We run a chain of supermarkets and want self-driving shopping carts that follow or lead a customer and help when pushed. We will operate them ourselves and repair them in our own depot.

1. Volume is 100 carts a year. Our aim is a price of 9,000 euros each, including tooling.
2. An open basket of at least 100 litres carries 30 kg. Its rim is no higher than 850 mm.
3. Speed is 1.2 m/s on shop floors. Fully loaded, the cart climbs 5 degree ramps.
4. To pass our checkouts and fit the parking bays, it is at most 550 mm wide, 1,150 mm long and 1,300 mm high. Empty, it weighs at most 50 kg.
5. The push bar is 800 to 1,050 mm high and withstands a push or pull of 300 N. The cart must tell a push from a bag hung on the bar.
6. It runs for 8 hours on a charge. Store staff change the battery within 15 minutes, with hand tools.
7. Without power, a loaded cart stays put on a 5 degree ramp. One person can still free it and push it away without tools.
8. It slows for people and shelves. It stops short of stairs and dock edges, fully loaded and on a wet floor. Anybody in front of it or behind it can stop it by hand.
9. Around the driven wheels and the head, no gap may admit a 12 mm probe.
10. Its screen faces people whose eyes are 1.2 to 1.8 m above the floor, 1 m in front of it.
11. A locked compartment takes an item of 150 x 250 x 70 mm and opens on command.
12. Milk spilt in the basket must not reach the electrics.
13. Damaged outer panels can be replaced one at a time.

The designer's answer:

**What the ramp and the edge ask for**

I start with the wheels. At the mass limit the loaded cart is 80 kg. On 5 degrees, with 2% rolling resistance, it needs 80 × 9.81 × (0.087 + 0.02) = 84 N. With two driven wheels of 200 mm that is 4.2 N m each. My own mass budget is 40 kg empty, which brings it to 3.7 N m. I choose motors of 4 N m rated and 10 N m peak, so mass matters from the first day. At 115 rpm such a wheel runs at 1.2 m/s.

A gearmotor beside each wheel would be cheaper to buy. But its gearbox drags when somebody pushes a dead cart, and it takes the room between the wheels. I therefore put an outer-rotor motor inside each wheel, without gears. A spring-applied 10 N m brake sits on the inboard side. Holding 80 kg on the ramp takes 6.8 N m in all, against 20. A latching lever under the tail frees each brake by hand.

The driven wheels go at the rear, near the person who pushes, with two bought castors in front. Driven wheels in the middle would turn on the spot more neatly, but need castors at both ends and springs to keep their grip where a ramp begins. I bolt all four wheels solid, which suits level floors and leaves no suspension to wear.

Only the driven wheels brake. I estimate that they carry 44% of the weight while braking. On a wet floor with friction 0.3 the cart slows at 0.3 × 9.81 × 0.44 = 1.3 m/s². From 1.2 m/s, with 0.1 s of delay, it stops in about 0.68 m, and with the load far forward in an estimated 0.88 m. A look 1 m ahead would leave little in hand, so one pair of floor sensors looks about 1.2 m ahead of the castors, and a second pair looks nearer. A third pair in the tail covers backing.

**Tower, basket, and what lies under them**

A tower at the nose carries the head and the locked compartment. The basket stands behind it, and the handle behind that. Battery and electronics lie flat under the basket, between a chassis tray and a deck whose top is 278 mm above the floor. This puts the rim at 769 mm.

A welded tube frame would need a jig, and machining after welding. At 100 a year I prefer laser-cut, bent 5052 aluminium: a 3 mm tray and a 2 mm deck, joined by six posts of 20 x 40 slotted profile. Two longer posts carry the head, and two girders tie them to the deck posts. None of this needs tooling.

A wire basket would be light, but milk would run straight onto the deck. I choose a double-walled rotomoulded polypropylene basket, which holds about 116 litres. Moulded tunnels join its skins round six M8 screws, each with a foam seal. A seventh tunnel drains through a spout and a 25 mm pipe to below the chassis. Under the basket, the hatch over the main board has a foam gasket squeezed from 8 to 6 mm.

**A handle that weighs the hand**

Strain gauges in the bar would tell push from weight poorly. I stand the whole handle on four 100 kg load cells, two per side and 480 mm apart, and let it touch nothing else. The basket rests on its own six rubber buffers.

The bar is 916 mm high, 620 mm above the rails. A 300 N push gives 186 N m. At worst it comes at one end of the bar, and one side takes it all. In 32 x 2.5 tube, whose section modulus is 1,590 mm³, that is 117 MPa, against a yield of at least 170 for aged 6063. The couple puts 186 / 0.48 = 388 N on each cell of that side, against 981. The 6063 tube is bent soft, welded to its feet, then aged, because welding would otherwise leave it weak there.

**Head and fingers**

The face centre is 1.02 m up, so the screen should point between 10 and 38 degrees upward. It leans back 24 degrees and tilts 15 down and 30 up, which covers 9 to 54. At full lean I put the head's centre of mass at most 70 mm behind the axis. I allow 2.5 kg, hence 2.5 × 9.81 × 0.07 = 1.7 N m, against a servo of 2 N m rated and 6 peak. Two ball bearings carry the weight.

A plain neck would open a wedge as the head tilts. I end it in a ball of 150 mm about the tilt axis, inside a 156 mm throat, so the nominal gap stays 3 mm. At the driven wheels a formed guard fills the space between tyre and arch, and the widest gap left in the arch is 11 mm.

**Meeting people**

A lidar scans through the slot above the bumper. Range sensors and a depth camera cover what its plane misses, and two sonars watch the rear. They must bring the cart down to 0.1 m/s before contact. The bumper is the last resort: it slides back 6 mm against two springs and opens two limit switches. V-shaped windows in its carrier also turn a side blow into backward travel.

One stop button sits on the right cheek and one on the left handle upright, both about 710 mm high. In series, they drop the motor relays and set the brakes.

**Shells at a hundred a year**

Injection moulds for panels this large would cost tens of thousands of euros each, which the price cannot carry at this volume. The large panels are vacuum-formed ABS, 3 mm thick, with draft and generous corners. The head is rotomoulded PA6. Small fitted pieces such as the bezel, hinges and battery door are sintered PA12, with no tool at all. Tyres and bumper band are moulded rubber, from simple moulds. Drums and axles are turned, and the wheel brackets are 5 mm bent steel.

Formed panels vary. I screw small blocks to the frame in slots, then bond the fixed panels onto them in place, with shims in the seams. No screw shows on the front or the sides.

**Power, cables and the order of work**

The battery is a bought 25.6 V, 20 Ah lithium iron phosphate pack. Its 512 Wh give 64 W for 8 hours, and I expect a mean of 55 W. It slides out to the right behind its own door.

Motor leads pass through the hollow axles. The head's cables run down behind the compartment, with slack at the tilt axis, and the rear stop button's lead runs inside the handle.

The driven wheels are built on the bench and bolted to the tray. Then come sensors and boards, girders, nose, bumper and castors, the deck with its handle, the side and rear panels, the tower and the head. The main board's leads are plugged in through the deck hatch before the basket goes on. The battery and its door come last.

**Check against the brief**

1. Price: not costed. Formed shells, sintered small parts, untooled sheet metal and bought castors serve it.
2. Basket: met, about 116 litres with the rim at 769 mm. The buffers and deck are to be tested with 30 kg.
3. Speed: met by calculation. Ramp: not shown on the rated torque. At 45 kg empty each wheel needs 3.9 N m against 4, with rolling resistance only estimated, and at the 50 kg limit 4.2. The peak of 10 covers that, but how long the motors bear it must be worked out for your longest ramp, whose length I have yet to ask.
4. Size: met, 492 x 1,001 mm with the compartment shut, and under 1,170 mm high at any tilt. Mass: budget 40 kg, but motors, frame and basket may bring it to 45, so it is to be weighed.
5. Bar: height met at 916 mm, and the tube's strength met by calculation. Its welded feet are to be tested. Telling a push from a weight is to be tested, as is the basket's clearance from the handle under a lopsided load. Set brakes resist a pull of up to 20 / 0.1 = 200 N, which tips the empty cart back unless its centre of mass lies 200 × 0.916 / (40 × 9.81) = 0.47 m ahead of the driven wheels. With the motors at the rear I don't expect that, so standing firm under such a pull is missed. Rollers under the tail must catch the cart. How far back they stand, and what carries them there, is to be worked out: the tray ends only 0.12 m behind the axle.
6. Running time: to be tested. Battery change: to be tested. It means six screws, all from below, with the tray only 80 mm off the floor. That keeps the sides clean, but if staff need more than 15 minutes, the screws must move to where they can be reached from the side.
7. Parking and release: brake torque met. Grip on a wet ramp and the effort at the levers are to be tested. Once both levers are latched, the loaded cart pulls downhill with up to 80 × 9.81 × 0.087 = 68 N. If one person can't press the second lever and hold the bar, the release must move up to the bar.
8. Stop buttons: met, one for each end. Edges and people: to be tested. With the load far forward, the stop lengthens to an estimated 0.88 m, which leaves 0.3 m in hand of the 1.2 m that the far pair looks ahead. How well that pair reads a wet floor at only 9 degrees is to be tested.
9. Gaps: met at the neck, 3 mm nominal. Not shown in the wheel arches: 11 mm nominal leaves only 1 mm for formed parts that vary, so the arch's top must come closer to the guard. Missed from below: under the panels' edge, 80 mm off the floor, the wheels are open. Each guard needs a separate lower part round its tyre, down to less than 12 mm off the floor, with a narrow slot for the brake lever and a stiff rubber edge that is to be tested on ramps. The slot cuts that part's rear wall off from most of its back, so how the wall is held is to be worked out.
10. Screen: met, 9 to 54 degrees.
11. Compartment: size met, 212 mm wide and 306 mm high inside, and over 90 mm deep across the item's width. On command a solenoid bolt lifts and a sprung pin pushes the door ajar, which is to be tested. Its leaning hinges swing the door shut, so it needs a hand to hold it open.
12. Spills: to be tested.
13. Panels: partly met. Each is a separate piece, but the basket must come off to reach most of the screws, and the head and the neck's covers to lift off the shoulder. The door can't be replaced alone yet: its hinge pins are glued into blocks that are bonded to the tower shell, so they need a fixing that can be undone. Driven from above, the nose cover's upper screw would lie under the tower shell, so a driver reaches it from below, through a hole in the tray. A new panel must be bonded in place on its blocks, which is depot work.

The model that follows doesn't have the rollers under the tail, the guards' lower parts, the closer arches or the removable hinge pins yet. I won't release it before all four are in.

design.py (build123d, millimetres) builds the pieces and their assembly, and ends with product, the parts list, where each made piece names the folder of its shop programs. Its other words: bodies: what moves as one, the first standing still; joins: how the copies of a body hold; joints: a tree, each at 0 in the pose drawn; after: joints that move first; holds_by: the pair that keeps a setting, or hand, or load; stops: copies that meet at the end of a range; followers: pushed along until they touch; rolls: how it runs on the floor; springs: their two ends; cables: drawn only; order: each copy with the way it comes from, and how far; show: about six seconds of the product at work; along: threaded on before the wire is fixed; carries: the load of its use; yearly: how many are made in a year; spec: the ratings, loads, sizes and flows of such a product; drives: what moves each axis; tools: tool points with their payload. Part 1 of 4:

FILE: design.py
"""Shopping . x runs from the nose to the handle; the robot drives toward -x, and -y is its left."""

import functools
import math

from build123d import *


# Skin. Plan sections are rows of: z, x of the front, x of the widest line, half width, fullness (2 is an ellipse).
WALL = 3  # formed and rotomoulded shells
SEAM = 1.5
BOND = 0.1  # thinnest glue line behind bonded blocks; their methacrylate adhesive fills up to 2
INSERT_PLAY = 0.25  # on each side of a sintered insert in its routed notch
DRAFT = 3.5
TOWER_ROWS = [(205, -781, -581, 236, 2.5), (261, -780, -582, 235, 2.5), (330, -778, -586, 231, 2.5), (460, -771, -594, 220, 2.45),
              (580, -759, -603, 209, 2.35), (694, -743, -612, 199, 2.2), (745, -734, -613, 193, 2.1), (810, -721, -614, 184, 2.05)]
# The neck ends in a ball about the head's tilt axis, so that the gap to the head stays too narrow for a child's finger at every tilt
TILT_X, TILT_Z, TILT_RANGE, BALL_R, BALL_GAP = -612, 905, (-15, 30), 75, 3
BALL_RINGS = [(TILT_Z + BALL_R * math.sin(a), BALL_R * math.cos(a)) for a in map(math.radians, range(-22, 59, 10))]
# Shoulder and neck; the last size is x of the rear.
BUST_ROWS = [(650, -750, -609, 203, 2.26, -520), (694, -743, -612, 199, 2.2, -526), (745, -733, -613, 192, 2.08, -532), (775, -720, -614, 173, 1.92, -536),
             (797, -708, -614, 145, 1.9, -538), (815, -697, -614, 113, 1.94, -540), (832, -689, -613, 86, 2, -541), (848, -683, -612, 73, 2, -542),
             (865, -680, -612, 68, 2, -544), *((z, TILT_X - r, TILT_X, r, 2, TILT_X + r) for z, r in BALL_RINGS)]
HALF_BASE, SKIRT_Z, BEVEL_Z, BEVEL = 240, 80, 115, 8  # the lower edge of the base tucks in by BEVEL degrees
BASE_TOP, WAIST_Z = 294, 261
FRONT_SEAM_X, REAR_SEAM_X = -502, 118
NOSE_Z, NOTCH_X, NOTCH_R = 163, -569, 38  # the nose ends above the beams of the far floor sensors
TOWER_BACK_X, SWEEP_R = -616, 110
DOOR_Z = (335, 693)
DOOR_EDGE_X = (-692, -669)  # the door's edge at its bottom and at its top
DOOR_R, DOOR_GAP = 78, 2.4
ARCH_TOP, HOOD_Z = 748, 778
COLLAR_X, COLLAR_Z, COLLAR_LEAN = -612, 819, 12
NECK_SPLIT_X, NECK_WALL = -599, 2
NECK_MOUTH = (38, 47, 38)  # the ball opens inside the head: degrees above the tilt axis in front and behind, and height at the sides
GRIP_X, GRIP_Z, GRIP_R, GRIP_DEPTH, CUP_WALL = -662, (443, 539), 14, 16, 3  # finger recess
ARCH_Z, ARCH_R, ROLL_R, ROLL_DEPTH = 110, 110, 10, 8
TAIL_X, TAIL_R, TAIL_TOP = 167, 50, 327
TAIL_FLAT, TAIL_TUCK = (160, 295), (28, 6)  # upright part of the rear cover, and how far it draws in below and above
# Bumper: rows of z and inset from its outline.
BUMPER = (-796, -590, 237, 2.35)
BUMPER_Z, BUMPER_END_X, BUMPER_END_R = (68, 113), -588, 24
LIP_ROWS = [(100, 1), (113, 2), (121, 6), (128, 15), (132, 27), (138, 34), (154, 37), (170, 39)]
BAND_ROWS, BAND_WALL, BAND_LEDGE = [(68, 5), (73, 2.5), (85, 0.6), (113, 0)], 8, 22
LIP_FOOT, LIP_TOP, LIP_END_R = BUMPER_Z[1] + BOND, 152, 38
WINDOW_W, WINDOW_Z, WINDOW_R = 132, 135, 10  # the dark window in the lip
WINDOW_BACK_X, WINDOW_GAP = -751, (20, 141, 4)  # width, bottom and corner of its gaps for the range sensors
# Basket
BASKET_X, BASKET_Z, BASKET_HALF = (-608, 114), (313, 769), 238
BASKET_DRAFT, BASKET_BEND_R, BASKET_EDGE_R, BASKET_THICK, BASKET_WALL = 1, 85, 36, 22, 2.4
BAND_H, BAND_OUT, RIM_R, BIN_R = 53, 5, 6, 48
BASKET_MIDDLE = sum(BASKET_X) / 2
BIN_DRAFT, BASKET_VENT = 2.5, 6  # the inner skin shrinks onto its core; the void between the skins breathes through the bottom
PAD_PITCH, PAD_Y, PAD_D, PAD_SUNK = 228, 135, 30, 5
SOLE_HALF, SOLE_H, SOLE_R = 165, 5, 20  # round its sole the underside steps up, so that the laden basket stays off the handle's rails
TUNNEL_D, SPACER_D, BASKET_SEAL = 14, 12, (3, 2)  # round the basket's screws; their seal's thickness, free and fitted
DRAIN_X, DRAIN_PIPE, DRAIN_Z, DRAIN_GROMMET, SPOUT_L = 12, (25, 1.5), (70, 308), (32, 24.6), 40  # spills leave under the chassis, behind the boards
PAD_X = [BASKET_MIDDLE + k * PAD_PITCH for k in (-1, 0, 1)]
RIB, RIB_PITCH, RIB_COUNT = (30, 280, 6), 130, 4  # across the basket's floor
# Handle
TUBE_D, TUBE_WALL, RAIL_Y, RAIL_Z, RAIL_X = 32, 2.5, 214, 296, (-560, 140)
RAIL_R, HOOP_LEAN, KNEE_Z, BAR_Z = 95, 17, 755, 916
# Head: sections behind the face as depth, half width, top, bottom, fullness.
FACE_X, FACE_Z, FACE_LEAN = -651, 1024, 24
HEAD_ROWS = [(0, 165, 129, -129, 3.2), (10, 169, 140, -134, 3.15), (30, 172, 154, -135, 3.1), (60, 171, 167, -122, 3), (95, 161, 174, -92, 2.8),
             (130, 142, 173, -51, 2.6), (160, 114, 162, -8, 2.4), (181, 78, 143, 30, 2.2), (192, 41, 118, 60, 2.1), (196, 10, 97, 83, 2)]
FACE_HALF, FACE_N, BEZEL_W, BEZEL_H, GLASS_T = (163, 127), 3.2, 6, 9, 3
FACE_OPENING = (-90, 98, 128, 22)  # bottom, top, half width and corner
THROAT_D, THROAT_LEAN, THROAT_H = 2 * (BALL_R + BALL_GAP), 15, 22  # way for the neck, square to the head's underside
CAMERA_NOTCH = (108, 48, 9)  # top, half width and corner
MAGNET, MAGNET_AT, PEG_D, PEG_AT = (8, 3), (109, 55), 4.8, 70  # the bezel's fixing
# Wheels
AXLE_X, WHEEL_D, TYRE_W, WHEEL_FACE_Y, CAP_D = 8, 200, 55, 246, 140
CASTOR_X, CASTOR_Y, CASTOR_D, CASTOR_W, CASTOR_TRAIL, CASTOR_H = -600, 145, 100, 38, 30, 138

# Chassis, deck and frame
CHASSIS_T, CHASSIS_R, CHASSIS_HALF, CHASSIS_END_X, STEP_X = 3, 4, 228, 128, -497
FLOOR, SHELF = SKIRT_Z + CHASSIS_T, CASTOR_H + CHASSIS_T  # upper faces
SHELF_EDGE = [(-576, CHASSIS_HALF, 6), (-576, 186, 6), (-655, 186, 20), (-712, 128, 30), (-744, 64, 20)]
WELL_X, WELL_Y, KERB_H = -106, 152, 28
KERB_X = ((-445, -155), (-272, -155))  # left and right; the right one leaves the battery's way open
INLETS, INLET_PITCH, INLET_COUNT, ACCESS_D, SHELF_WINDOW = (84, 6), 12, 29, 10, (-543, 58, 184)
CASTOR_PLATE, CASTOR_HOLES = (100, 80, 3), (80, 60)
DECK_Z, DECK_T, DECK_X, DECK_HALF, DECK_KERB_X = 278, 2, (-618, 150), 222, (-390, -90)
DECK_KERB_H = 20
HATCH, HATCH_LAP, HATCH_T, HATCH_BOLTS = (204, 156), 20, 1.5, (90, 14)  # over the main board's sockets and fuses; pitch of the screws, and how far they stand from the opening
GASKET, HATCH_STANDOFF = (8, 8), (7.1, 8, 5.5)  # width and free thickness; diameter, length and depth of thread of blind self-clinching standoffs M4
BEAM, BEAM_T, BEAM_HALF, BEAM_X = 20, 12, 192, (-520, AXLE_X - 72, AXLE_X + 72)
BEAM_Z = DECK_Z - DECK_T - BEAM_T
PROFILE, PROFILE_BORE, PROFILE_LIP, POST_TAP = 20, 4.2, 1.8, 16  # slotted profile 20 x 40, slot 6
TOWER_POST_X, TOWER_POST_Y, TOWER_BOLT_Z = -630, 80, (385, 635)
GIRDER_Y, GIRDER_T, GIRDER_Z, GIRDER_SCREW_Z = TOWER_POST_Y + PROFILE, 3, (162, 232, 275), (175, 248)  # lower edge at the nose, lower edge behind it, upper edge
POST_Y = GIRDER_Y + GIRDER_T + PROFILE
BACK_T, BACK_FOOT = 1.5, (-603, 60)
BACK_X = TOWER_POST_X + PROFILE / 2
LINER_X, LINER_HALF, LINER_Z, LINER_H, LINER_WALL, LINER_R = TOWER_POST_X - PROFILE / 2, 108, 350, 310, 2, 22
LINER_LEAN, LINER_DEPTH = 6, 150  # it leans with the door
LINER_PLAY = 0.15  # its formed back comes out up to so much thicker
JAMB_INSET, JAMB_LAP, JAMB_Z, JAMB_R = 6, 6, (-38, 340), 6  # its flange follows the shut door, and ends behind the door's frame all round
JAMB_SLOT, JAMB_NOTCH = (119, 565, 22, 50), (62, 48)  # the striker's way: inner edge, middle, lead on the door's edge, height; the arms' ways: depth from the hinge line, height
# The blocks are screwed to the frame first, and their shells are bonded onto them in place, on shims in the seams. Slots let each block slide up to its shell.
BLOCK, PILOT, BLOCK_SLIDE = 16, 3.3, 1.5  # ABS blocks for 4.2 thread-forming screws
INSERT = (5, 8)  # heat-set, M4
COVER_BLOCK_L, COVER_BLOCK_AT, SKIRT_BLOCK_L, SKIRT_BLOCK_AT = 64, 54, 28, 16
COVER_BLOCK_X, SKIRT_BLOCK_X, TAIL_BLOCK_Y, TAIL_BLOCK_AT = (-410, -25), ((-468, -132), (-290, -132)), 60, 20
NOSE_BLOCK, NOSE_TOP_BLOCK = (-548, 217), (-735, 20)  # the upper one is screwed from below, between two range sensors
CHEEK_BLOCKS, SHOULDER_BLOCK = ((-207, 380), (-183, 675)), (163, 759)
CLEAR = {3: 3.4, 4: 4.5, 5: 5.5, 6: 6.6, 8: 9}  # ISO 273 clearance holes
LEAD_GROMMET, HARNESS_GROMMET = (12, 6), (25, 20)  # hole and bore
BEARING_PRESS, BEARING_SLIDE, PLUG_PRESS = 0.015, 0.014, 0.1  # N7 housings and g6 shafts
CLINCH, STANDOFF_D = (6.4, 8.7, 2), 4.2  # shank, body and height of self-clinching nuts M5; shank of self-clinching standoffs M3
# Handle feet
CELL_SPAN, CELL_Y, CELL_W, CELL_H, CELL_PITCH, FOOT_T = 60, 175, 26, 16, 14, 5
CELL_X, FOOT_X = (BEAM_X[0], BEAM_X[2]), (BEAM_X[0] + CELL_SPAN, BEAM_X[2] - CELL_SPAN)
# Hub motors, along the axle from the bracket's outer face
HUB_L, BRACKET_FORK = 83, (52, 122)  # width of the gap between the bracket's toes, and y of its root
BRACKET_Y, BRACKET_T, BRACKET_R, BRACKET_HALF, BRACKET_TOP, BRACKET_BOLTS = WHEEL_FACE_Y - HUB_L, 5, 5, 58, 166, (38, (100, 132))
AXLE_END, AXLE_THREAD, AXLE_FLAT, AXLE_BORE, AXLE_BORE_END, LEAD_HOLE = -30, 16, 6.5, 9, 45, 7
HUB_BEARING, BEARING_Z = (20, 27, 42, 12), (24, 65)  # 6004: bore, inner ring, outside, width
SLEEVE = (25, 36, 3)  # seal track, and the flange that stands on the bracket
SHIM = (28, 0.5)  # chosen at assembly to take up the bearings' end play
COLLAR_D, STATOR_Z, STATOR_SEAT, KEY = 26, 45, 22, (6, 14, 55)  # DIN 6885 key: width, length, middle
DRUM_D, DRUM_BORE, DRUM_Z, DRUM_BOSS, DRUM_PCD = 152, 136, (28, 69), (50, 80), 144
MAGNET_Z, STACK_Z, STATOR_D, AIR_GAP = (35, 61), (37, 59), 123, 0.5
COVER_T, COVER_BOSS, COVER_HUB, COVER_FLATS, COVER_HUB_Z, SEAL = 4, 52, 44, 40, (12, 21.5), (35, 7)
BRAKE_D, BRAKE_L, BRAKE_PCD, BRAKE_DISC_Z = 100, 21, 76, (13.5, 18)
LEVER_L, LEVER_W, LEVER_Z, LEVER_GRIP, LEVER_DROP, LEVER_SWING = 152, 16, (8, 11), (24, 20), 17, 10  # the brake's hand release, under the tail
TYRE_EDGE_R, CAP_T, FIT = (10, 15), 2.2, 0.05
GUARD_R, GUARD_L, GUARD_WALL, GUARD_SCREW = 105, 68, 2, (46, 54)  # it covers the tread out to the arch, so that no finger enters there
# Bumper
BUMPER_TRAVEL, CARRIER_T, CARRIER_INSET, TONGUE_HALF, TONGUE_X, PUSH_Z = 6, 3, 3, 58, -539, 125
GUIDES, GUIDE_D, GUIDE_PLAY, BUMPER_SWAY = ((-700, -68), (-700, 68), (-585, 0)), 18, 0.4, 4
LARGE_WASHERS = {6: (6.4, 18, 1.6), 8: (8.4, 24, 2)}  # ISO 7093
SPRING_Y, SPRING_D, SPRING_WIRE, SPRING_FREE, SWITCH_Y = 46, 14, 1.2, 51, 17
# Sensors, battery and boards
LIDAR_X, LIDAR_Z, LIDAR_PITCH, LIDAR_FOOT = -690, 187, 40, (-650, -633, 22)
RANGERS, SENSOR_PITCH = ((-734, 0, 0), (-729, -40, 20), (-729, 40, -20)), 14
# The floor sensors in the nose look out through the slot over the lip. Their tabs: x of the bend, y, dip, reach to the sensor, and its turn outward.
NEAR_TAB, FAR_TAB, FLOOR_TAB_W, WING_X, FAR_SENSOR = (-702, 110, 25, 30, 27), (-684, 68, 9, 18, 12.5), 28, -658, (20, 15)  # the last: height of its case and of its lens
TAIL_EYE, TAIL_EYE_AIM, TAIL_EYE_SLOT, TAIL_EYE_BACK = (166, 200), (45, 35), (24, 15), 12  # floor sensors in the tail: y and z; tilt from the panel's normal, and turn outward
BATTERY_X, BATTERY, STRAP_W, STRAP_BOLTS, PAD_T, PAD_SQUEEZE = -393, (160, 220, 115), 70, (22, 128), 8, 2.6
BATTERY_PLAY, BATTERY_SOCKET, CRADLE_Y, CRADLE_WINDOWS = 0.8, (54, 70), -143, (134, 90, 104)
BAY_X, BAY_TOP, BAY_R, BAY_FEET, BAY_SCREW_Y = -303, 216, 12, (-468, -336), 211  # the battery's door, in the right side
TRAY_X, TRAY, TRAY_FEET, MOUNT_H, SHEET_T = -206, (200, 400), (84, 191), 15, 2
TRAY_Z = FLOOR + MOUNT_H
BOARD, BOARD_HOLES, STANDOFF_H = (184, 150, 1.6), [*((x, y) for x in (-86, -29, 29, 86) for y in (-69, 69)), (-72, -3), (86, -3)], 8
BOARD_EARTH = BOARD_HOLES[0]
PLUGS = {"battery": (-76, -56), "charger": (-79, -37), "driver": (25, -56), "switch": (-72, -19), "stop 1": (-55, -11), "stop 2": (50, -24), "driver bus": (50, -67), "computer": (12, 67), "display": (-14, 67),
         "gauge": (-84, -23), "bumper 1": (-84, -10), "bumper 2": (-84, -1), "ranger 1": (-84, 11), "ranger 2": (-84, 25), "servo": (-83, 41), "lock": (-83, 55),
         "floor 1": (-72, 9), "floor 2": (-72, 20), "floor 3": (71, -26), "floor 4": (71, -14),
         "antenna 1": (-72, 34), "antenna 2": (-72, 51), "brake 1": (83, -56), "brake 2": (83, -43), "sonar 1": (84, -29), "sonar 2": (84, -16),
         **{f"cell {k + 1}": (84, 10 + 15 * k) for k in range(4)}}  # keyed sockets on the main board
DRIVER, COMPUTER, UNIT_Y, UNIT_HOLES = (150, 96, 31), (120, 96, 42), 131, (50, 35)
PANEL_Z, PANEL_PITCH, SONAR_Y, PANEL_HOLES, SOCKET_FLATS = 222, 80, 120, (16.2, 18.3, 20.2), 19.2  # 16 mm push switch, M18 sonars, GX20 socket
CHEEK_STOP, HANDLE_STOP, STOP_HOLE, STOP_LEGEND = (-637, 711), (163, -158, 708), 16.2, (40, 0.5)  # stop buttons on the right cheek and under the handle; hole to IEC 60947-5-1
STOP_BOX, RAIL_LEAD = (36, 80, 62), (-43, -165)  # the rear button's box; its lead runs inside the handle, and leaves it for the deck here
STOP_D, STOP_L, STOP_COLLAR, STOP_HEAD, STOP_RISE, STOP_TRAVEL = 16, 9.5, (20, 4), (29, 11), 20, 4
STOP_PANEL, STOP_NUT, STOP_DEEP, STOP_BLOCK, STOP_TAB = 2, (20, 4), 28, (8.8, 17.8), (2.8, 0.5, 6)
ANTENNA_Z = 725
# Door hinges and lock
HINGE_Z, HINGE_BEHIND, HINGE_INSIDE, HINGE_PIN, HINGE_ARM, HINGE_NECK, DOOR_SWING = (410, 646), 27, 5, (5, 40), (10, 24), (31, 40), 100
HINGE_PLAY, HINGE_SCREW_DROP, HINGE_PEG = 0.4, 24, (4, 32)  # the peg's diameter, and how far it stands above the screw
HINGE_PAD, HINGE_OPEN_AT = 40, 195  # height of the arm's pad on the door, and where the arm points when it meets its stop
LOCK, LOCK_STROKE, BOLT_D = (-642, -146, 585), 10, 8
EJECTOR_Z, EJECTOR_REACH, EJECTOR_STROKE, PLUNGER_PITCH = 553, 48, 14, 18
# Head tilt
NECK_PLATE_Z, NECK_PLATE_T, NECK_FOOT_T = 792, 5, 5
NECK_LUGS = {-1: (50, 7, 6, (0,)), 1: (42, 15, 14, (-24, 24))}  # front and rear foot: place, half length, y of the ribs, y of the screws
TILT_BEARING, CHEEK_T, CHEEK_W, CHEEK_Y, CHEEK_BOLTS = (10, 13.8, 22, 6), 10, 36, (-46, -2), 10  # 6900 bearings in the cheeks' outer faces
ARM_Y, ARM_T, ARM_HUB, ARM_BOLTS = -32, 16, 15, (-15, 20, 55)
TILT_STOP_D, TILT_STOP_DROP, TILT_OVERRUN = 10, 28, 1
HORN_Y, HORN_PCD, FLANGE_D, FLANGE_T = 8, 21, 28, 2.5
SERVO_Y, SERVO_HOLES, SERVO_FOOT = (12, 46), [(x, z) for x in (-15, 15) for z in (-40, 6)], (11, 58)
FRAME_T, FRAME_R, FRAME_DEPTH, FRAME_BOLTS, DISPLAY, DISPLAY_EARS, DISPLAY_STANDOFF = 3, 4, 15, (28, 140), (150, 235, 9), (80, 70), 10
CAMERA_TAB_X, CAMERA_TAB_W, CAMERA_DIP, CAMERA_REACH = 87, 60, 35, 11.5  # the camera looks 11 degrees below level, and 26 with the head nodded for driving
SPEAKER_AT, HEAD_LEADS, NECK_LEADS = (15, -55), (-30, -28), (TILT_X - 36, 28)


def tan(degrees):
    return math.tan(math.radians(degrees))


def polar(r, degrees):
    return r * math.cos(math.radians(degrees)), r * math.sin(math.radians(degrees))


def box(x0, x1, y0, y1, z0, z1):
    return Solid.make_box(abs(x1 - x0), abs(y1 - y0), abs(z1 - z0), Plane((min(x0, x1), min(y0, y1), min(z0, z1))))


def rod(d, start, way, length):
    return Solid.make_cylinder(d / 2, length, Plane(start, z_dir=way))


def rounded(points):
    """A face through corners (u, v) or (u, v, radius)."""
    face = Face(Wire.make_polygon([p[:2] for p in points]))
    for p in points:
        if len(p) > 2 and p[2]:
            face = face.fillet_2d(p[2], [min(face.vertices(), key=lambda v: math.dist((v.X, v.Y), p[:2]))])
    return face if face.normal_at().Z > 0 else -face


def across(face, y0=-300, y1=300):
    """A face given in (x, z), run through from y0 to y1."""
    return Solid.extrude(Plane.XZ.offset(-y0) * face, (0, y1 - y0, 0))


def along(face, x0, x1):
    """A face given in (y, z), run through from x0 to x1."""
    return Solid.extrude(Plane.YZ.offset(x0) * face, (x1 - x0, 0, 0))


def upright(face, z0, z1):
    return Solid.extrude(Plane.XY.offset(z0) * face, (0, 0, z1 - z0))


def turned(*profile):
    """A solid turned about z from its (r, z) corners."""
    return Solid.revolve(Plane.XZ * rounded(list(profile)), 360, Axis.Z)


def eased(rows, count):
    """Rows at even steps on smooth curves through the given ones."""
    steps = [math.hypot(b[0] - a[0], max(abs(v - u) for u, v in zip(a[1:], b[1:]))) for a, b in zip(rows, rows[1:])]
    rates = [[(v - u) / h for u, v in zip(a, b)] for a, b, h in zip(rows, rows[1:], steps)]
    slopes = [rates[0], *([2 * p * q / (p + q) if p * q > 0 else 0 for p, q in zip(a, b)] for a, b in zip(rates, rates[1:])), rates[-1]]
    out = []
    for i in range(count):
        s, k = i * sum(steps) / (count - 1), 0
        while k < len(steps) - 1 and s > steps[k]:
            s, k = s - steps[k], k + 1
        t, h = s / steps[k], steps[k]
        out.append([(1 + 2 * t) * (1 - t) ** 2 * a + t * (1 - t) ** 2 * h * p + t * t * (3 - 2 * t) * b + t * t * (t - 1) * h * q
                    for a, b, p, q in zip(rows[k], rows[k + 1], slopes[k], slopes[k + 1])])
    return out


def full(degrees, n):
    """A point of the unit superellipse."""
    c, s = polar(1, degrees)
    r = (abs(c) ** n + abs(s) ** n) ** (-1 / n)
    return r * c, r * s


def bow(z, front, middle, half, n):
    """Plan section of the round front, with flanks that open to the rear by the draft."""
    arc = [(middle - (middle - front) * c, half * s) for c, s in (full(a, n) for a in range(-90, 91, 10))]
    flank = [middle + 36 * k for k in range(1, 5)]
    points = [*((x, -half) for x in flank[::-1]), *arc, *((x, half) for x in flank)]
    return [Vector(x, y * (1 + (x - middle) * tan(DRAFT) / half), z) for x, y in points]


def skin(rings, wall=0, closed=False, ruled=False):
    """The solid through rings of points; with a wall, the room inside it."""
    wires, count = [], len(rings[0])
    for i, ring in enumerate(rings):
        below, above, points = rings[max(i - 1, 0)], rings[min(i + 1, len(rings) - 1)], []
        for j, p in enumerate(ring):
            along = ring[(j + 1) % count] - ring[j - 1] if closed else ring[min(j + 1, count - 1)] - ring[max(j - 1, 0)]
            points.append(p + along.cross(above[j] - below[j]).normalized() * wall)
        if i in (0, len(rings) - 1):
            level = sum(p.Z for p in points) / count
            points = [Vector(p.X, p.Y, level) for p in points]
        curve = Edge.make_spline(points, periodic=closed, parameters=list(range(count + closed)))
        wires.append(Wire([curve] if closed else [curve, Edge.make_line(points[-1], points[0])]))
    return Solid.make_loft(wires, ruled)


@functools.cache
def tower_body(wall=0):
    return skin([bow(*row) for row in eased(TOWER_ROWS, 11)], wall)


@functools.cache
def nose_body(wall=0):
    _, front, middle, half, n = TOWER_ROWS[1]
    tuck = 80 * tan(BEVEL)
    return skin([bow(z, front + d + wall, middle, half - d - wall, n) for z, d in ((BEVEL_Z - 80, tuck), (BEVEL_Z, 0), (WAIST_Z + 45, 0))], ruled=True)


@functools.cache
def bust_body(wall=0):
    def ring(z, front, middle, half, n, rear):
        units = [full(a, n) for a in range(0, 360, 15)]
        return [Vector(middle + c * (rear - front) / 2 + c * c * ((front + rear) / 2 - middle), -half * s, z) for c, s in units]
    return skin([ring(*row) for row in eased(BUST_ROWS, 32)], wall, closed=True)


def bumper_bow(z, inset):
    front, middle, half, n = BUMPER
    return bow(z, front + inset, middle, half - min(inset, 6 + 0.65 * inset), n)


@functools.cache
def lip_body(wall=0):
    return skin([bumper_bow(*row) for row in eased(LIP_ROWS, 18)], wall)


@functools.cache
def head_body(wall=0):
    """In the face's own frame: x up the face, z into the head."""
    def ring(depth, half, top, bottom, n):
        return [Vector((top + bottom) / 2 + (top - bottom) / 2 * c, -half * s, depth) for c, s in (full(a, n) for a in range(180, 540, 10))]
    return skin([ring(*row) for row in eased(HEAD_ROWS, 20)], wall, closed=True)


def surface_y(body, x, z):
    """How far a body reaches to the side at this place."""
    return max(p.Y for p, _ in body.find_intersection_points(Axis((x, 0, z), (0, 1, 0))))


def door_edge_x(z):
    return DOOR_EDGE_X[0] + (z - DOOR_Z[0]) * (DOOR_EDGE_X[1] - DOOR_EDGE_X[0]) / (DOOR_Z[1] - DOOR_Z[0])


def door_profile(grow):
    """Side view of the door and of the shoulder above it, whose edge arches over the cheek."""
    low, high, top = DOOR_Z[0] - grow, ARCH_TOP - grow, 900
    return rounded([(-850, low), (door_edge_x(low) + grow, low, DOOR_R + grow), (door_edge_x(high) + grow, high, 50 - grow), (-450, high), (-450, top), (-850, top)])


def grip_profile(grow=0):
    return rounded([(GRIP_X - grow, GRIP_Z[0] - grow, GRIP_R + grow), (-590, GRIP_Z[0] - grow), (-590, GRIP_Z[1] + grow), (GRIP_X - grow, GRIP_Z[1] + grow, GRIP_R + grow)])


def tower_profile():
    """Side view of the tower shell: a sill under the door, and cheeks that sweep out into the base."""
    end, low = FRONT_SEAM_X - SEAM / 2, WAIST_Z + SEAM / 2
    outline = rounded([(-820, low), (end, low), (end, BASE_TOP), (TOWER_BACK_X, BASE_TOP, SWEEP_R), (TOWER_BACK_X, HOOD_Z), (-820, HOOD_Z)])
    return (outline - door_profile(DOOR_GAP / 2) - grip_profile()).face()


def door_side_profile():
    return (door_profile(-DOOR_GAP / 2) & rounded([(-840, 0), (-600, 0), (-600, DOOR_Z[1] - DOOR_GAP / 2), (-840, DOOR_Z[1] - DOOR_GAP / 2)])).face()


def shoulder_profile():
    low = DOOR_Z[1] + DOOR_GAP / 2
    return (door_profile(-DOOR_GAP / 2) & rounded([(-840, low), (TOWER_BACK_X, low), (TOWER_BACK_X, HOOD_Z, 11), (-470, HOOD_Z), (-470, 880), (-840, 880)])).face()


def nose_profile():
    end, top = FRONT_SEAM_X - SEAM / 2, WAIST_Z - SEAM / 2
    return rounded([(-820, NOSE_Z), (NOTCH_X, NOSE_Z, NOTCH_R), (NOTCH_X, SKIRT_Z), (end, SKIRT_Z), (end, top), (-820, top)])


def collar(shift):
    """The leaning plane between shoulder and neck."""
    return Plane((COLLAR_X, 0, COLLAR_Z + shift), x_dir=(1, 0, tan(COLLAR_LEAN)), z_dir=(-tan(COLLAR_LEAN), 0, 1))


@functools.cache
def cheek_seat():
    """On the right cheek, under the front stop button; z points out."""
    point, normal = max(tower_body().find_intersection_points(Axis((CHEEK_STOP[0], 0, CHEEK_STOP[1]), (0, 1, 0))), key=lambda hit: hit[0].Y)
    return Plane(point, x_dir=normal.cross(Vector(0, 0, 1)), z_dir=normal)


def make_tower_shell():
    with BuildPart() as shell:
        add(tower_body())
        add(across(tower_profile()), mode=Mode.INTERSECT)
        add(tower_body(WALL), mode=Mode.SUBTRACT)
        add(cheek_seat() * rod(STOP_HOLE, (0, 0, 1), (0, 0, -1), WALL + 3), mode=Mode.SUBTRACT)
    return shell.part


def make_door():
    with BuildPart() as door:
        add(tower_body())
        add(across(door_side_profile()), mode=Mode.INTERSECT)
        add(tower_body(WALL), mode=Mode.SUBTRACT)
    return door.part


def make_nose_cover():
    with BuildPart() as cover:
        add(nose_body())
        add(across(nose_profile()), mode=Mode.INTERSECT)
        add(nose_body(WALL), mode=Mode.SUBTRACT)
    return cover.part


def make_shoulder():
    with BuildPart() as shoulder:
        add(bust_body())
        add(across(shoulder_profile()), mode=Mode.INTERSECT)
        split(bisect_by=collar(-SEAM / 2), keep=Keep.BOTTOM)
        add(bust_body(WALL), mode=Mode.SUBTRACT)
    return shoulder.part


@functools.cache
def neck_tube():
    front, rear, height = NECK_MOUTH
    mouth = [(TILT_X + way * h / tan(angle), TILT_Z + h, r) for way, angle, h, r in ((1, rear, 100, 0), (1, rear, height, 20), (-1, front, height, 20), (-1, front, 100, 0))]
    with BuildPart() as neck:
        add(bust_body())
        split(bisect_by=collar(SEAM / 2))
        add(across(rounded([(-750, 700), (-500, 700), *mouth])), mode=Mode.INTERSECT)
        add(bust_body(NECK_WALL), mode=Mode.SUBTRACT)
    return neck.part


def side_body(wall=0):
    """The left side cover as a solid, with its top edge and its wheel arch rolled in."""
    centre, rise = (RAIL_X[1] - RAIL_R, RAIL_Z + RAIL_R), RAIL_Z + RAIL_R - BASE_TOP + wall  # the top edge follows the rail's bend
    with BuildPart() as body:
        with BuildSketch(Plane.XZ.offset(HALF_BASE - wall)):
            Polygon((FRONT_SEAM_X - 30, SKIRT_Z - 25), (REAR_SEAM_X + 45, SKIRT_Z - 25), (REAR_SEAM_X + 45, centre[1] - 20), (FRONT_SEAM_X - 30, centre[1] - 20), align=None)
            add(rounded([(-700, centre[1] - rise), (centre[0] + rise, centre[1] - rise, rise), (centre[0] + rise, 500), (-700, 500)]), mode=Mode.SUBTRACT)
            with Locations((AXLE_X, ARCH_Z)):
                Circle(ARCH_R + wall, mode=Mode.SUBTRACT)
                Rectangle(2 * (ARCH_R + wall), 100, align=(Align.CENTER, Align.MAX), mode=Mode.SUBTRACT)
        extrude(amount=-(ROLL_DEPTH + 5 - wall))
        face = body.faces().sort_by(Axis.Y)[0]
        inside = lambda e: FRONT_SEAM_X - 29 < e.center().X < REAR_SEAM_X + 44 and SKIRT_Z - 24 < e.center().Z < centre[1] - 21
        fillet([e for e in face.edges() if inside(e)], ROLL_R - wall)
        split(bisect_by=Plane((0, -HALF_BASE, BEVEL_Z), z_dir=(0, 1, tan(BEVEL))).offset(wall))
    return body.part


@functools.cache
def make_left_side_cover():
    with BuildPart() as cover:
        add(side_body())
        add(box(FRONT_SEAM_X + SEAM / 2, REAR_SEAM_X - SEAM / 2, -HALF_BASE - 1, -HALF_BASE + ROLL_DEPTH, SKIRT_Z, 400), mode=Mode.INTERSECT)
        add(side_body(WALL), mode=Mode.SUBTRACT)
    return cover.solids().sort_by(SortBy.VOLUME)[-1]


def bay_profile(grow):
    """Side view of the battery's door, which takes the lower front corner of the right side cover."""
    return rounded([(FRONT_SEAM_X - 30, SKIRT_Z - 30), (BAY_X + grow, SKIRT_Z - 30), (BAY_X + grow, BAY_TOP + grow, BAY_R + grow), (FRONT_SEAM_X - 30, BAY_TOP + grow)])


def make_right_side_cover():
    with BuildPart() as cover:
        add(make_left_side_cover().mirror(Plane.XZ))
        add(across(bay_profile(SEAM / 2)), mode=Mode.SUBTRACT)
    return cover.part


def make_battery_door():
    """Two ribbed feet stand on the chassis and are screwed from below"""
    def face(inset):
        return [(HALF_BASE - inset - (BEVEL_Z - SKIRT_Z) * tan(BEVEL), SKIRT_Z), (HALF_BASE - inset, BEVEL_Z), (HALF_BASE - inset, BAY_TOP)]

    front, heel, inside = FRONT_SEAM_X + SEAM / 2, BAY_SCREW_Y - BLOCK / 2, HALF_BASE - 1
    with BuildPart() as door:
        add(along(rounded(face(0) + face(WALL)[::-1]), front, BAY_X))
        add(box(front + 4, BAY_X - BAY_R, inside - 10, inside, BAY_TOP - 8, BAY_TOP - 6))
        for x in BAY_FEET:
            add(box(x - 7, x + 7, heel, HALF_BASE - 6, FLOOR, FLOOR + 12))
            add(along(rounded([(heel, FLOOR + 11), (inside - 4, FLOOR + 11), (inside, BEVEL_Z + 10), (inside, BAY_TOP - 7), (inside - 10, BAY_TOP - 7)]), x - 1.5, x + 1.5))
        add(across(bay_profile(-SEAM / 2)), mode=Mode.INTERSECT)
        add(holes(INSERT[0], BAY_SCREWS, FLOOR, INSERT[1] + 1.5), mode=Mode.SUBTRACT)
    return door.part


@functools.cache
def tail_body(wall=0):
    """The rear cover as a solid; its flanks and its top draw in to the rear by the draft."""
    (low, high), (under, over), start, half = TAIL_FLAT, TAIL_TUCK, REAR_SEAM_X - 60, HALF_BASE - wall
    x, bottom, top = TAIL_X - wall, SKIRT_Z - 25, TAIL_TOP + 25
    lower, upper = math.atan2(under, low - SKIRT_Z), math.atan2(over, TAIL_TOP - high)
    low, high = low + wall * math.tan(lower / 2), high - wall * math.tan(upper / 2)
    side = [(start, bottom), (x - (low - bottom) * math.tan(lower), bottom), (x, low, 90 - wall), (x, high, 90 - wall), (x - (top - high) * math.tan(upper), top), (start, top)]
    roof = Plane((REAR_SEAM_X, 0, TAIL_TOP), z_dir=(tan(DRAFT), 0, 1)).offset(-wall)
    with BuildPart() as body:
        add(across(rounded(side)))
        add(upright(rounded([(REAR_SEAM_X + d, s * (half - d * tan(DRAFT))) for d, s in ((-70, -1), (70, -1), (70, 1), (-70, 1))]), 0, 400), mode=Mode.INTERSECT)
        fillet([e for e in body.edges() if abs(e.center().Y) > 200 and e.bounding_box().min.X > start + 1], TAIL_R - wall)
        split(bisect_by=roof, keep=Keep.BOTTOM)
        fillet([e for e in body.faces().sort_by(Axis.Z)[-1].edges() if e.center().X > start + 1], ROLL_R - wall)
    return body.part


def tube_notches():
    """Plan of the rear cover's notches round the handle."""
    half = TUBE_D / 2 + 2
    return [rounded([(REAR_SEAM_X - 20, y - half), (RAIL_X[1] - 2, y - half, 14), (RAIL_X[1] - 2, y + half, 14), (REAR_SEAM_X - 20, y + half)]) for y in (-RAIL_Y, RAIL_Y)]


def panel_holes():
    """Holes of the power switch, the two sonars, the charge socket and the two floor sensors, in (y, z)."""
    switch, sonar, socket = PANEL_HOLES
    with BuildSketch() as sketch:
        with Locations((PANEL_PITCH, PANEL_Z)):
            Circle(socket / 2)
            Rectangle(SOCKET_FLATS, 2 * socket, mode=Mode.INTERSECT)
        with Locations((-PANEL_PITCH, PANEL_Z)):
            Circle(switch / 2)
        with Locations((-SONAR_Y, PANEL_Z), (SONAR_Y, PANEL_Z)):
            Circle(sonar / 2)
        with Locations(*[Location((s * TAIL_EYE[0], TAIL_EYE[1]), 90 + s * TAIL_EYE_AIM[1]) for s in SIDES]):
            SlotOverall(*TAIL_EYE_SLOT)
    return sketch.faces()


def make_rear_cover():
    with BuildPart() as cover:
        add(tail_body())
        add(box(REAR_SEAM_X + SEAM / 2, 300, -300, 300, SKIRT_Z, 400), mode=Mode.INTERSECT)
        add(tail_body(WALL), mode=Mode.SUBTRACT)
        add([upright(notch, TAIL_TOP - 18, TAIL_TOP + 5) for notch in tube_notches()], mode=Mode.SUBTRACT)
        add([along(hole, TAIL_X - 10, TAIL_X + 10) for hole in panel_holes()], mode=Mode.SUBTRACT)
    return cover.part


def basket_body(wall=0):
    """Outside of the double-walled basket; with a wall, the void between its skins."""
    (front, rear), (bottom, top) = BASKET_X, BASKET_Z
    lean, thick, under = tan(BASKET_DRAFT), BASKET_THICK - wall, bottom + SOLE_H + wall

    def plan(z, inset, r, drafts=(0, BASKET_DRAFT)):
        dx, dy = (inset + (top - z) * tan(draft) for draft in drafts)
        return Plane.XY.offset(z) * rounded([(x, s * (BASKET_HALF - dy), r) for x, s in ((front + dx, -1), (rear - dx, -1), (rear - dx, 1), (front + dx, 1))])

    with BuildPart() as body:
        add(across(rounded([(front + wall, top - BAND_H / 2), (front + wall, under, BASKET_BEND_R - wall), (rear - wall, under, BASKET_BEND_R - wall), (rear - wall, top - BAND_H / 2)])))
        with BuildSketch(Plane.YZ):
            Polygon(*[(s * (BASKET_HALF - wall - (top - z) * lean), z) for z, s in ((bottom - 1, -1), (bottom - 1, 1), (top, 1), (top, -1))], align=None)
        extrude(amount=800, both=True, mode=Mode.INTERSECT)
        fillet([e for e in body.edges() if abs(e.center().Y) > 200 and e.center().Z < top - BAND_H], BASKET_EDGE_R - wall)
        with BuildPart() as sole:
            with BuildSketch(Plane.XY.offset(bottom + wall)), Locations((BASKET_MIDDLE, 0)):
                inset = wall * tan(22.5)
                RectangleRounded(rear - front - 2 * (BASKET_BEND_R + inset), 2 * (SOLE_HALF - inset), SOLE_R - inset)
            extrude(amount=SOLE_H + 2, taper=-45)
            fillet(sole.edges().group_by(Axis.Z)[0], RIM_R - wall)
        with BuildPart() as band:
            foot = top - BAND_H + BAND_OUT / 2 + wall * tan(22.5)
            loft([plan(z, wall - out, BASKET_EDGE_R + out - wall) for z, out in ((foot - BAND_OUT - 2, -2), (foot, BAND_OUT), (top - wall, BAND_OUT))], ruled=True)
            fillet(band.edges().group_by(Axis.Z)[-1], RIM_R - wall)
        with BuildPart(mode=Mode.SUBTRACT) as room:
            loft([plan(z, thick, BIN_R + wall, (BIN_DRAFT, BIN_DRAFT)) for z in (bottom + thick, top + 1)])
            fillet(room.edges().group_by(Axis.Z)[0], BIN_R - 3 + wall)
            with BuildSketch(Plane.XY.offset(bottom + thick)), Locations((BASKET_MIDDLE, 0)), GridLocations(RIB_PITCH, 0, RIB_COUNT, 1):
                SlotOverall(RIB[1] - 2 * wall * tan(22.5), RIB[0] - 2 * wall * tan(22.5), rotation=90)
            extrude(amount=RIB[2], taper=45, mode=Mode.SUBTRACT)
        fillet(body.faces().sort_by(Axis.Z)[-1].inner_wires()[0].edges(), RIM_R - wall)
        with Locations(*[(x, s * PAD_Y, bottom + PAD_SUNK + wall) for x in PAD_X for s in (-1, 1)]):  # sockets for the pads
            r = PAD_D / 2 + 1 + wall * tan(22.5)
            add(turned((0, 0), (r, 0, 2 + wall), (r + 8, -8), (0, -8)), mode=Mode.SUBTRACT)
    return body.part


PAD_TOP, BIN_FLOOR = BASKET_Z[0] + PAD_SUNK, BASKET_Z[0] + BASKET_THICK


def basket_tunnels(wall=0):
    """The core pins that tie the two skins together round each screw and round the drain; with a wall, the tubes that form on them."""
    r, feet = TUNNEL_D / 2 + wall, [*((x, y, PAD_TOP) for x, y in PADS), (DRAIN_X, 0, BASKET_Z[0])]
    return [Pos(x, y) * turned((0, z), (r + (BIN_FLOOR - z) * tan(BIN_DRAFT), z), (r, BIN_FLOOR), (0, BIN_FLOOR)) for x, y, z in feet]


def make_basket():
    with BuildPart() as basket:
        add(basket_body())
        add(basket_body(BASKET_WALL), mode=Mode.SUBTRACT)
        add(basket_tunnels(BASKET_WALL))
        add([*basket_tunnels(), rod(BASKET_VENT, (BASKET_MIDDLE, 0, BASKET_Z[0]), (0, 0, 1), BASKET_WALL + 1)], mode=Mode.SUBTRACT)
    return basket.part


BAR_X = RAIL_X[1] + (BAR_Z - KNEE_Z) * tan(HOOP_LEAN)
HANDLE_SIDE = [(RAIL_X[0], RAIL_Z), (RAIL_X[1], RAIL_Z), (RAIL_X[1], KNEE_Z), (BAR_X, BAR_Z)]
HANDLE_PATH = [*((x, -RAIL_Y, z) for x, z in HANDLE_SIDE), *((x, RAIL_Y, z) for x, z in HANDLE_SIDE[::-1])]
HANDLE_LEADS = [(RAIL_X[1], TUBE_D / 2 - RAIL_Y, HANDLE_STOP[2]), (RAIL_LEAD[0], TUBE_D / 2 - RAIL_Y, RAIL_Z)]


def make_handle():
    with BuildPart() as handle:
        with BuildLine() as path:
            FilletPolyline(*HANDLE_PATH, radius=RAIL_R)
        with BuildSketch(Plane(HANDLE_PATH[0], z_dir=(1, 0, 0))):
            Circle(TUBE_D / 2)
            Circle(TUBE_D / 2 - TUBE_WALL, mode=Mode.SUBTRACT)
        sweep(path=path.wire())
        add([rod(LEAD_HOLE, p, (0, -1, 0), 2 * TUBE_WALL) for p in HANDLE_LEADS], mode=Mode.SUBTRACT)  # for the stop button's lead
    return handle.part


FACE = Plane((FACE_X, 0, FACE_Z), x_dir=(tan(FACE_LEAN), 0, 1), z_dir=(1, 0, -tan(FACE_LEAN)))
THROAT = FACE.location.inverse() * Location((TILT_X, 0, TILT_Z), (0, -THROAT_LEAN, 0)) * Pos(0, 0, THROAT_H)


def face_outline(inset):
    points = [((FACE_HALF[1] - inset) * c, (FACE_HALF[0] - inset) * s) for c, s in (full(a, FACE_N) for a in range(0, 360, 10))]
    return Face(Wire([Edge.make_spline(points, periodic=True)]))


def face_opening():
    (low, high, half, r), (top, notch, corner) = FACE_OPENING, CAMERA_NOTCH
    return mirrored([(top, notch, corner), (high, notch), (high, half, r), (low, half, r)])


FRAME_SCREWS = [(u * FRAME_BOLTS[0], v * FRAME_BOLTS[1]) for u in (-1, 1) for v in (-1, 1)]
MAGNETS = [(u * MAGNET_AT[0], v * MAGNET_AT[1]) for u in (-1, 1) for v in (-1, 1)]
PEGS = [(s * MAGNET_AT[0], s * PEG_AT) for s in (-1, 1)]
FACE_HOLES = [(CLEAR[4], FRAME_SCREWS), (MAGNET[0] + BOND, MAGNETS), (CLEAR[5], PEGS)]


@functools.cache
def head_room():
    return head_body(WALL) & box(-300, 300, -300, 300, WALL, 300)


def make_head_shell():
    with BuildPart() as shell:
        add(head_body())
        add(head_room(), mode=Mode.SUBTRACT)
        add(upright(face_opening(), -1, WALL + 1), mode=Mode.SUBTRACT)
        add(THROAT * rod(THROAT_D, (0, 0, 0), (0, 0, -1), 100), mode=Mode.SUBTRACT)
        add([rod(d, (u, v, -1), (0, 0, 1), WALL + 2) for d, places in FACE_HOLES for u, v in places], mode=Mode.SUBTRACT)
    return shell.part


def make_bezel():
    with BuildPart() as bezel:
        loft([Plane.XY.offset(z) * face_outline(inset) for z, inset in ((0, 0), (3 - BEZEL_H, 0.5), (-BEZEL_H, 3))])
        add(upright(face_outline(BEZEL_W), -BEZEL_H - 1, -BEZEL_H + GLASS_T + 0.5), mode=Mode.SUBTRACT)
        add(upright(face_outline(BEZEL_W + 3), -BEZEL_H, 1), mode=Mode.SUBTRACT)  # leaves a ledge for the window
        with BuildSketch():  # lugs for the magnets and pegs
            with GridLocations(2 * MAGNET_AT[0] + 5, MAGNET_AT[1] + PEG_AT, 2, 2):
                RectangleRounded(19, PEG_AT - MAGNET_AT[1] + 14, 2)
        extrude(amount=-5)
        add([rod(MAGNET[0] + 0.4, (u, v, 0), (0, 0, -1), MAGNET[1]) for u, v in MAGNETS], mode=Mode.SUBTRACT)
        add([Pos(u, v) * turned((0, 0), (PEG_D / 2, 0), (PEG_D / 2, WALL), (PEG_D / 2 - 1, WALL + 1), (0, WALL + 1)) for u, v in PEGS])
    return bezel.part


def make_face_window():
    with BuildPart() as window:
        extrude(face_outline(BEZEL_W + 0.4), GLASS_T, dir=(0, 0, 1))
    return window.part


def bumper_end(low, high, r_low, r_high):
    """Side view that rounds off the ends of band and lip."""
    return rounded([(-850, low), (BUMPER_END_X, low, r_low), (BUMPER_END_X, high, r_high), (-850, high)])


def window_prism(gap=0, play=0):
    half, low = WINDOW_W / 2 - play, WINDOW_Z + gap
    return along(rounded([(-half, low, WINDOW_R - gap), (half, low, WINDOW_R - gap), (half, LIP_TOP + 2), (-half, LIP_TOP + 2)]), -820, -720)


def make_lip():
    with BuildPart() as lip:
        add(lip_body())
        add(across(bumper_end(LIP_FOOT, LIP_TOP, 0, LIP_END_R)), mode=Mode.INTERSECT)
        add(lip_body(WALL), mode=Mode.SUBTRACT)
        add(window_prism(), mode=Mode.SUBTRACT)
    return lip.part


def make_sensor_window():
    """It is opaque. Each range sensor looks through an open gap, which clears its whole field."""
    width, low, r = WINDOW_GAP
    gap = along(rounded([(-width / 2, low, r), (width / 2, low, r), (width / 2, LIP_TOP + 2), (-width / 2, LIP_TOP + 2)]), -60, 0)
    with BuildPart() as window:
        add(lip_body())
        add(window_prism(BOND, INSERT_PLAY), mode=Mode.INTERSECT)
        add(box(-820, WINDOW_BACK_X, -WINDOW_W, WINDOW_W, WINDOW_Z, LIP_TOP), mode=Mode.INTERSECT)
        add([place * gap for place in block_seats(RANGERS, 0)], mode=Mode.SUBTRACT)
    return window.part


def bumper_plan(inset):
    points = bumper_bow(0, inset)
    return Face(Wire([Edge.make_spline(points, parameters=list(range(len(points)))), Edge.make_line(points[-1], points[0])]))


def make_bumper_band():
    low, high = BUMPER_Z
    with BuildPart() as band:
        add(skin([bumper_bow(*row) for row in eased(BAND_ROWS, 7)]))
        add(across(bumper_end(low - 1, high + 1, BUMPER_END_R, 0)), mode=Mode.INTERSECT)
        add(upright(bumper_plan(BAND_WALL), low - 1, high - CARRIER_T - 6), mode=Mode.SUBTRACT)
        add(upright(bumper_plan(BAND_LEDGE), low - 1, high + 1), mode=Mode.SUBTRACT)
        add(upright(bumper_plan(CARRIER_INSET - 0.3), high - CARRIER_T, high + 1), mode=Mode.SUBTRACT)  # seat of the carrier
    return band.part


def neck_half(way):
    """The front (-1) or rear (1) half of the neck, with a foot that stands on the neck plate."""
    reach, length, rib_y, screws = NECK_LUGS[way]
    x, z, width = TILT_X + way * reach, NECK_PLATE_Z, max(screws) + 7
    heel, toe = x - way * length, x + way * (length + 1)
    rib = rounded([(heel, z), (toe, z), (toe, z + 46), (toe + way * 32, z + 46), (toe + way * 32, z + 90), (toe + way * 8, z + 90), (heel, z + 20)])
    with BuildPart() as half:
        add(neck_tube())
        add(box(NECK_SPLIT_X + way * 0.3, NECK_SPLIT_X + way * 200, -200, 200, 700, 1000), mode=Mode.INTERSECT)
        with BuildPart():
            add([across(rib, s * rib_y, s * (rib_y + 2.5)) for s in (-1, 1)])
            add(bust_body(NECK_WALL / 2), mode=Mode.INTERSECT)
            add(box(x - length, x + length, -width, width, z, z + NECK_FOOT_T))
            add([rod(CLEAR[4], (x, y, z), (0, 0, 1), NECK_FOOT_T) for y in screws], mode=Mode.SUBTRACT)
    return half.part


def make_neck_cover():
    return neck_half(-1)


def make_neck_insert():
    return neck_half(1)


@functools.cache
def make_left_finger_cup():
    """Lines the recess in the cheek: it fills the notch, and its flange is bonded behind the shell."""
    depth = [(-surface_y(tower_body(), TOWER_BACK_X, z) + GRIP_DEPTH, z) for z in GRIP_Z]

    def pocket(grow, deeper):
        (y0, z0), (y1, z1) = depth
        floor = Plane((0, y0 + deeper, z0), x_dir=(1, 0, 0), z_dir=(0, z0 - z1, y1 - y0))
        return split(across(grip_profile(grow), -260, -150), floor, mode=Mode.PRIVATE)

    with BuildPart() as cup:
        add(pocket(-INSERT_PLAY, CUP_WALL))
        add(tower_body(), mode=Mode.INTERSECT)
        with BuildPart():
            add(pocket(6, -4))
            add(tower_body(WALL + BOND), mode=Mode.INTERSECT)
        add(pocket(-CUP_WALL, 0), mode=Mode.SUBTRACT)
        add(box(TOWER_BACK_X, -500, -300, 0, 0, 900), mode=Mode.SUBTRACT)
    return cup.part


def make_right_finger_cup():
    with BuildPart() as cup:
        add(make_left_finger_cup().mirror(Plane.XZ))
    return cup.part



def strip(path, t, r):
    """Section of a sheet that is bent through right angles along a centre line."""
    sides = [], []
    for k, (u, v) in enumerate(path):
        ways = [Vector(b[0] - a[0], b[1] - a[1]).normalized() for a, b in zip(path[max(k - 1, 0):k + 2], path[max(k - 1, 0) + 1:k + 2])]
        left, turn = Vector(-sum(w.Y for w in ways), sum(w.X for w in ways)) * t / 2, ways[0].cross(ways[-1]).Z
        for side, s in zip(sides, (1, -1)):
            side.append((u + s * left.X, v + s * left.Y, abs(turn) > 0.5 and (r if s * turn > 0 else r + t)))
    return rounded(sides[0] + sides[1][::-1])


def mirrored(half):
    """An outline from its half on the +y side."""
    return rounded([*half, *((p[0], -p[1], *p[2:]) for p in half[::-1])])


def holes(d, places, z=-500, length=1500):
    return [rod(d, (x, y, z), (0, 0, 1), length) for x, y in places]


def slots(places):
    """Slotted holes for the blocks' screws, each at (u, v, angle)."""
    with BuildSketch() as sketch:
        with Locations(*[Location((u, v), angle) for u, v, angle in places]):
            SlotOverall(CLEAR[4] + 2 * BLOCK_SLIDE, CLEAR[4])
    return sketch.faces()


def tab(x, z, way, dip, length, t, r):
    """Section of a tab that leaves a sheet's lower face at (x, z), toward +x or -x, and is bent down by the dip."""
    c, s = polar(1, dip)
    u, v = x + way * length * c, z - length * s
    return rounded([(x - way * 8, z), (x, z, r), (u, v), (u + way * t * s, v + t * c), (x + way * t * tan(dip / 2), z + t, r + t), (x - way * 8, z + t)])


def on_tab(x, z, way, dip, reach):
    """A place on such a tab's lower face; z points into the sheet."""
    c, s = polar(1, dip)
    return Plane((x + way * reach * c, 0, z - reach * s), x_dir=(c, 0, -way * s), z_dir=(way * s, 0, c)).location


def grid(x, y, dx, dy):
    return [(x + u * dx, y + v * dy) for u in (-1, 1) for v in (-1, 1)]


def pair(x, y, pitch, angle=0):
    """Two places across y, or turned from there."""
    du, dv = polar(pitch / 2, 90 + angle)
    return [(x - du, y - dv), (x + du, y + dv)]


def sleeve(inner, outer, z0, z1):
    return turned((inner / 2, z0), (outer / 2, z0), (outer / 2, z1), (inner / 2, z1))


def tapped(d, start, way, depth):
    """A blind tapped hole: the thread at its major diameter, and the drill's run-out beyond it."""
    core, deep = d - {3: 0.5, 4: 0.7, 5: 0.8, 6: 1}[d], depth + 0.6 * d + 1
    return Plane(start, z_dir=way) * turned((0, 0), (d / 2, 0), (d / 2, depth), (core / 2, depth), (core / 2, deep), (0, deep + 0.3 * core))


SIDES = (-1, 1)
POSTS = [(x, s * POST_Y) for x in BEAM_X for s in SIDES]
POST_BOLTS = [p for x, y in POSTS for p in pair(x, y, PROFILE)]
TOWER_POST_BOLTS = [p for s in SIDES for p in pair(TOWER_POST_X, s * TOWER_POST_Y, PROFILE)]
CASTOR_BOLTS = [p for s in SIDES for p in grid(CASTOR_X, s * CASTOR_Y, CASTOR_HOLES[0] / 2, CASTOR_HOLES[1] / 2)]
WHEEL_BOLTS = [(AXLE_X + u * BRACKET_BOLTS[0], s * y) for s in SIDES for u in SIDES for y in BRACKET_BOLTS[1]]
STRAP_SCREWS, TRAY_MOUNTS = grid(BATTERY_X, 0, *STRAP_BOLTS), grid(TRAY_X, 0, *TRAY_FEET)
LIDAR_FOOT_SCREWS = pair(LIDAR_FOOT[1], 0, 2 * LIDAR_FOOT[2])
RANGER_SCREWS = [p for x, y, angle in RANGERS for p in pair(x, y, SENSOR_PITCH, angle)]
NEAR_TABS, FAR_TABS = ([Pos(0, s * y) * on_tab(x, LIDAR_Z, -1, dip, reach) * Rot(0, 0, -s * turn) for s in SIDES] for x, y, dip, reach, turn in (NEAR_TAB, FAR_TAB))
CRADLE_SCREWS, BAY_SCREWS = [(BATTERY_X + u * STRAP_BOLTS[0], CRADLE_Y) for u in SIDES], [(x, BAY_SCREW_Y) for x in BAY_FEET]
UNIT_SCREWS = [p for s in SIDES for p in grid(0, s * UNIT_Y, *UNIT_HOLES)]
SWITCH_SCREWS = [s * SWITCH_Y + d for s in SIDES for d in (-PLUNGER_PITCH / 2, PLUNGER_PITCH / 2)]
TAIL_LEAN = math.degrees(math.atan2(TAIL_TUCK[0], TAIL_FLAT[0] - SKIRT_Z))
# Where the blocks' ends meet the covers, at half their height
SKIRT_FACE_Y = HALF_BASE - (BEVEL_Z - FLOOR - BLOCK / 2) * tan(BEVEL) - (WALL + BOND) / polar(1, BEVEL)[0]
TAIL_FACE_X = TAIL_X - (TAIL_FLAT[0] - FLOOR - BLOCK / 2) * tan(TAIL_LEAN) - (WALL + BOND) / polar(1, TAIL_LEAN)[0]
SKIRT_BLOCKS = [(x, s * (SKIRT_FACE_Y - SKIRT_BLOCK_AT), 90 * s) for s, places in zip(SIDES, SKIRT_BLOCK_X) for x in places]
TAIL_BLOCKS = [(TAIL_FACE_X - TAIL_BLOCK_AT, s * TAIL_BLOCK_Y, 0) for s in SIDES]
COVER_BLOCKS = [*((x, s * (HALF_BASE - WALL - BOND - COVER_BLOCK_AT), 90 * s) for s in SIDES for x in COVER_BLOCK_X),
                *((TAIL_X - WALL - BOND - COVER_BLOCK_AT, s * TAIL_BLOCK_Y, 0) for s in SIDES)]
NOSE_BLOCKS = [(NOSE_BLOCK[0], s * NOSE_BLOCK[1]) for s in SIDES]
FLOOR_SCREWS = [p[:2] for p in SKIRT_BLOCKS + TAIL_BLOCKS]
HATCH_SCREWS = [*(p for k in (-1, 0, 1) for p in pair(TRAY_X + k * HATCH_BOLTS[0], 0, HATCH[1] + 2 * HATCH_BOLTS[1])), *pair(TRAY_X, 0, HATCH[0] + 2 * HATCH_BOLTS[1], 90)]
HATCH_Z = DECK_Z - DECK_T + HATCH_STANDOFF[1]
PADS = [(x, s * PAD_Y) for x in PAD_X for s in SIDES]
BACK_FOOT_SCREWS = pair(BACK_FOOT[0], 0, 2 * BACK_FOOT[1])
CELL_LEADS = [p for x, way in zip(CELL_X, SIDES) for p in pair(x + 30 * way, 0, 2 * CELL_Y)]
DECK_LEADS = [*CELL_LEADS, RAIL_LEAD]


def foot_bolts(*places):
    return [p for x in places for s in SIDES for p in pair(x, s * CELL_Y, CELL_PITCH)]


def add_kerbs(spans, half, z, t, r, rise):
    """Bends the left and the right edge of a plate up (or down) over their spans of x, with reliefs at the ends."""
    for s, (x0, x1) in zip(SIDES, spans):
        add(box(x0 - t - 1, x1 + t + 1, s * (half - r - 3 * t), s * (half + 1), z - t, z + t), mode=Mode.SUBTRACT)
        add(along(strip([(s * (half - r - 4 * t), z), (s * (half - t / 2), z), (s * (half - t / 2), z + rise)], t, r), x0, x1))
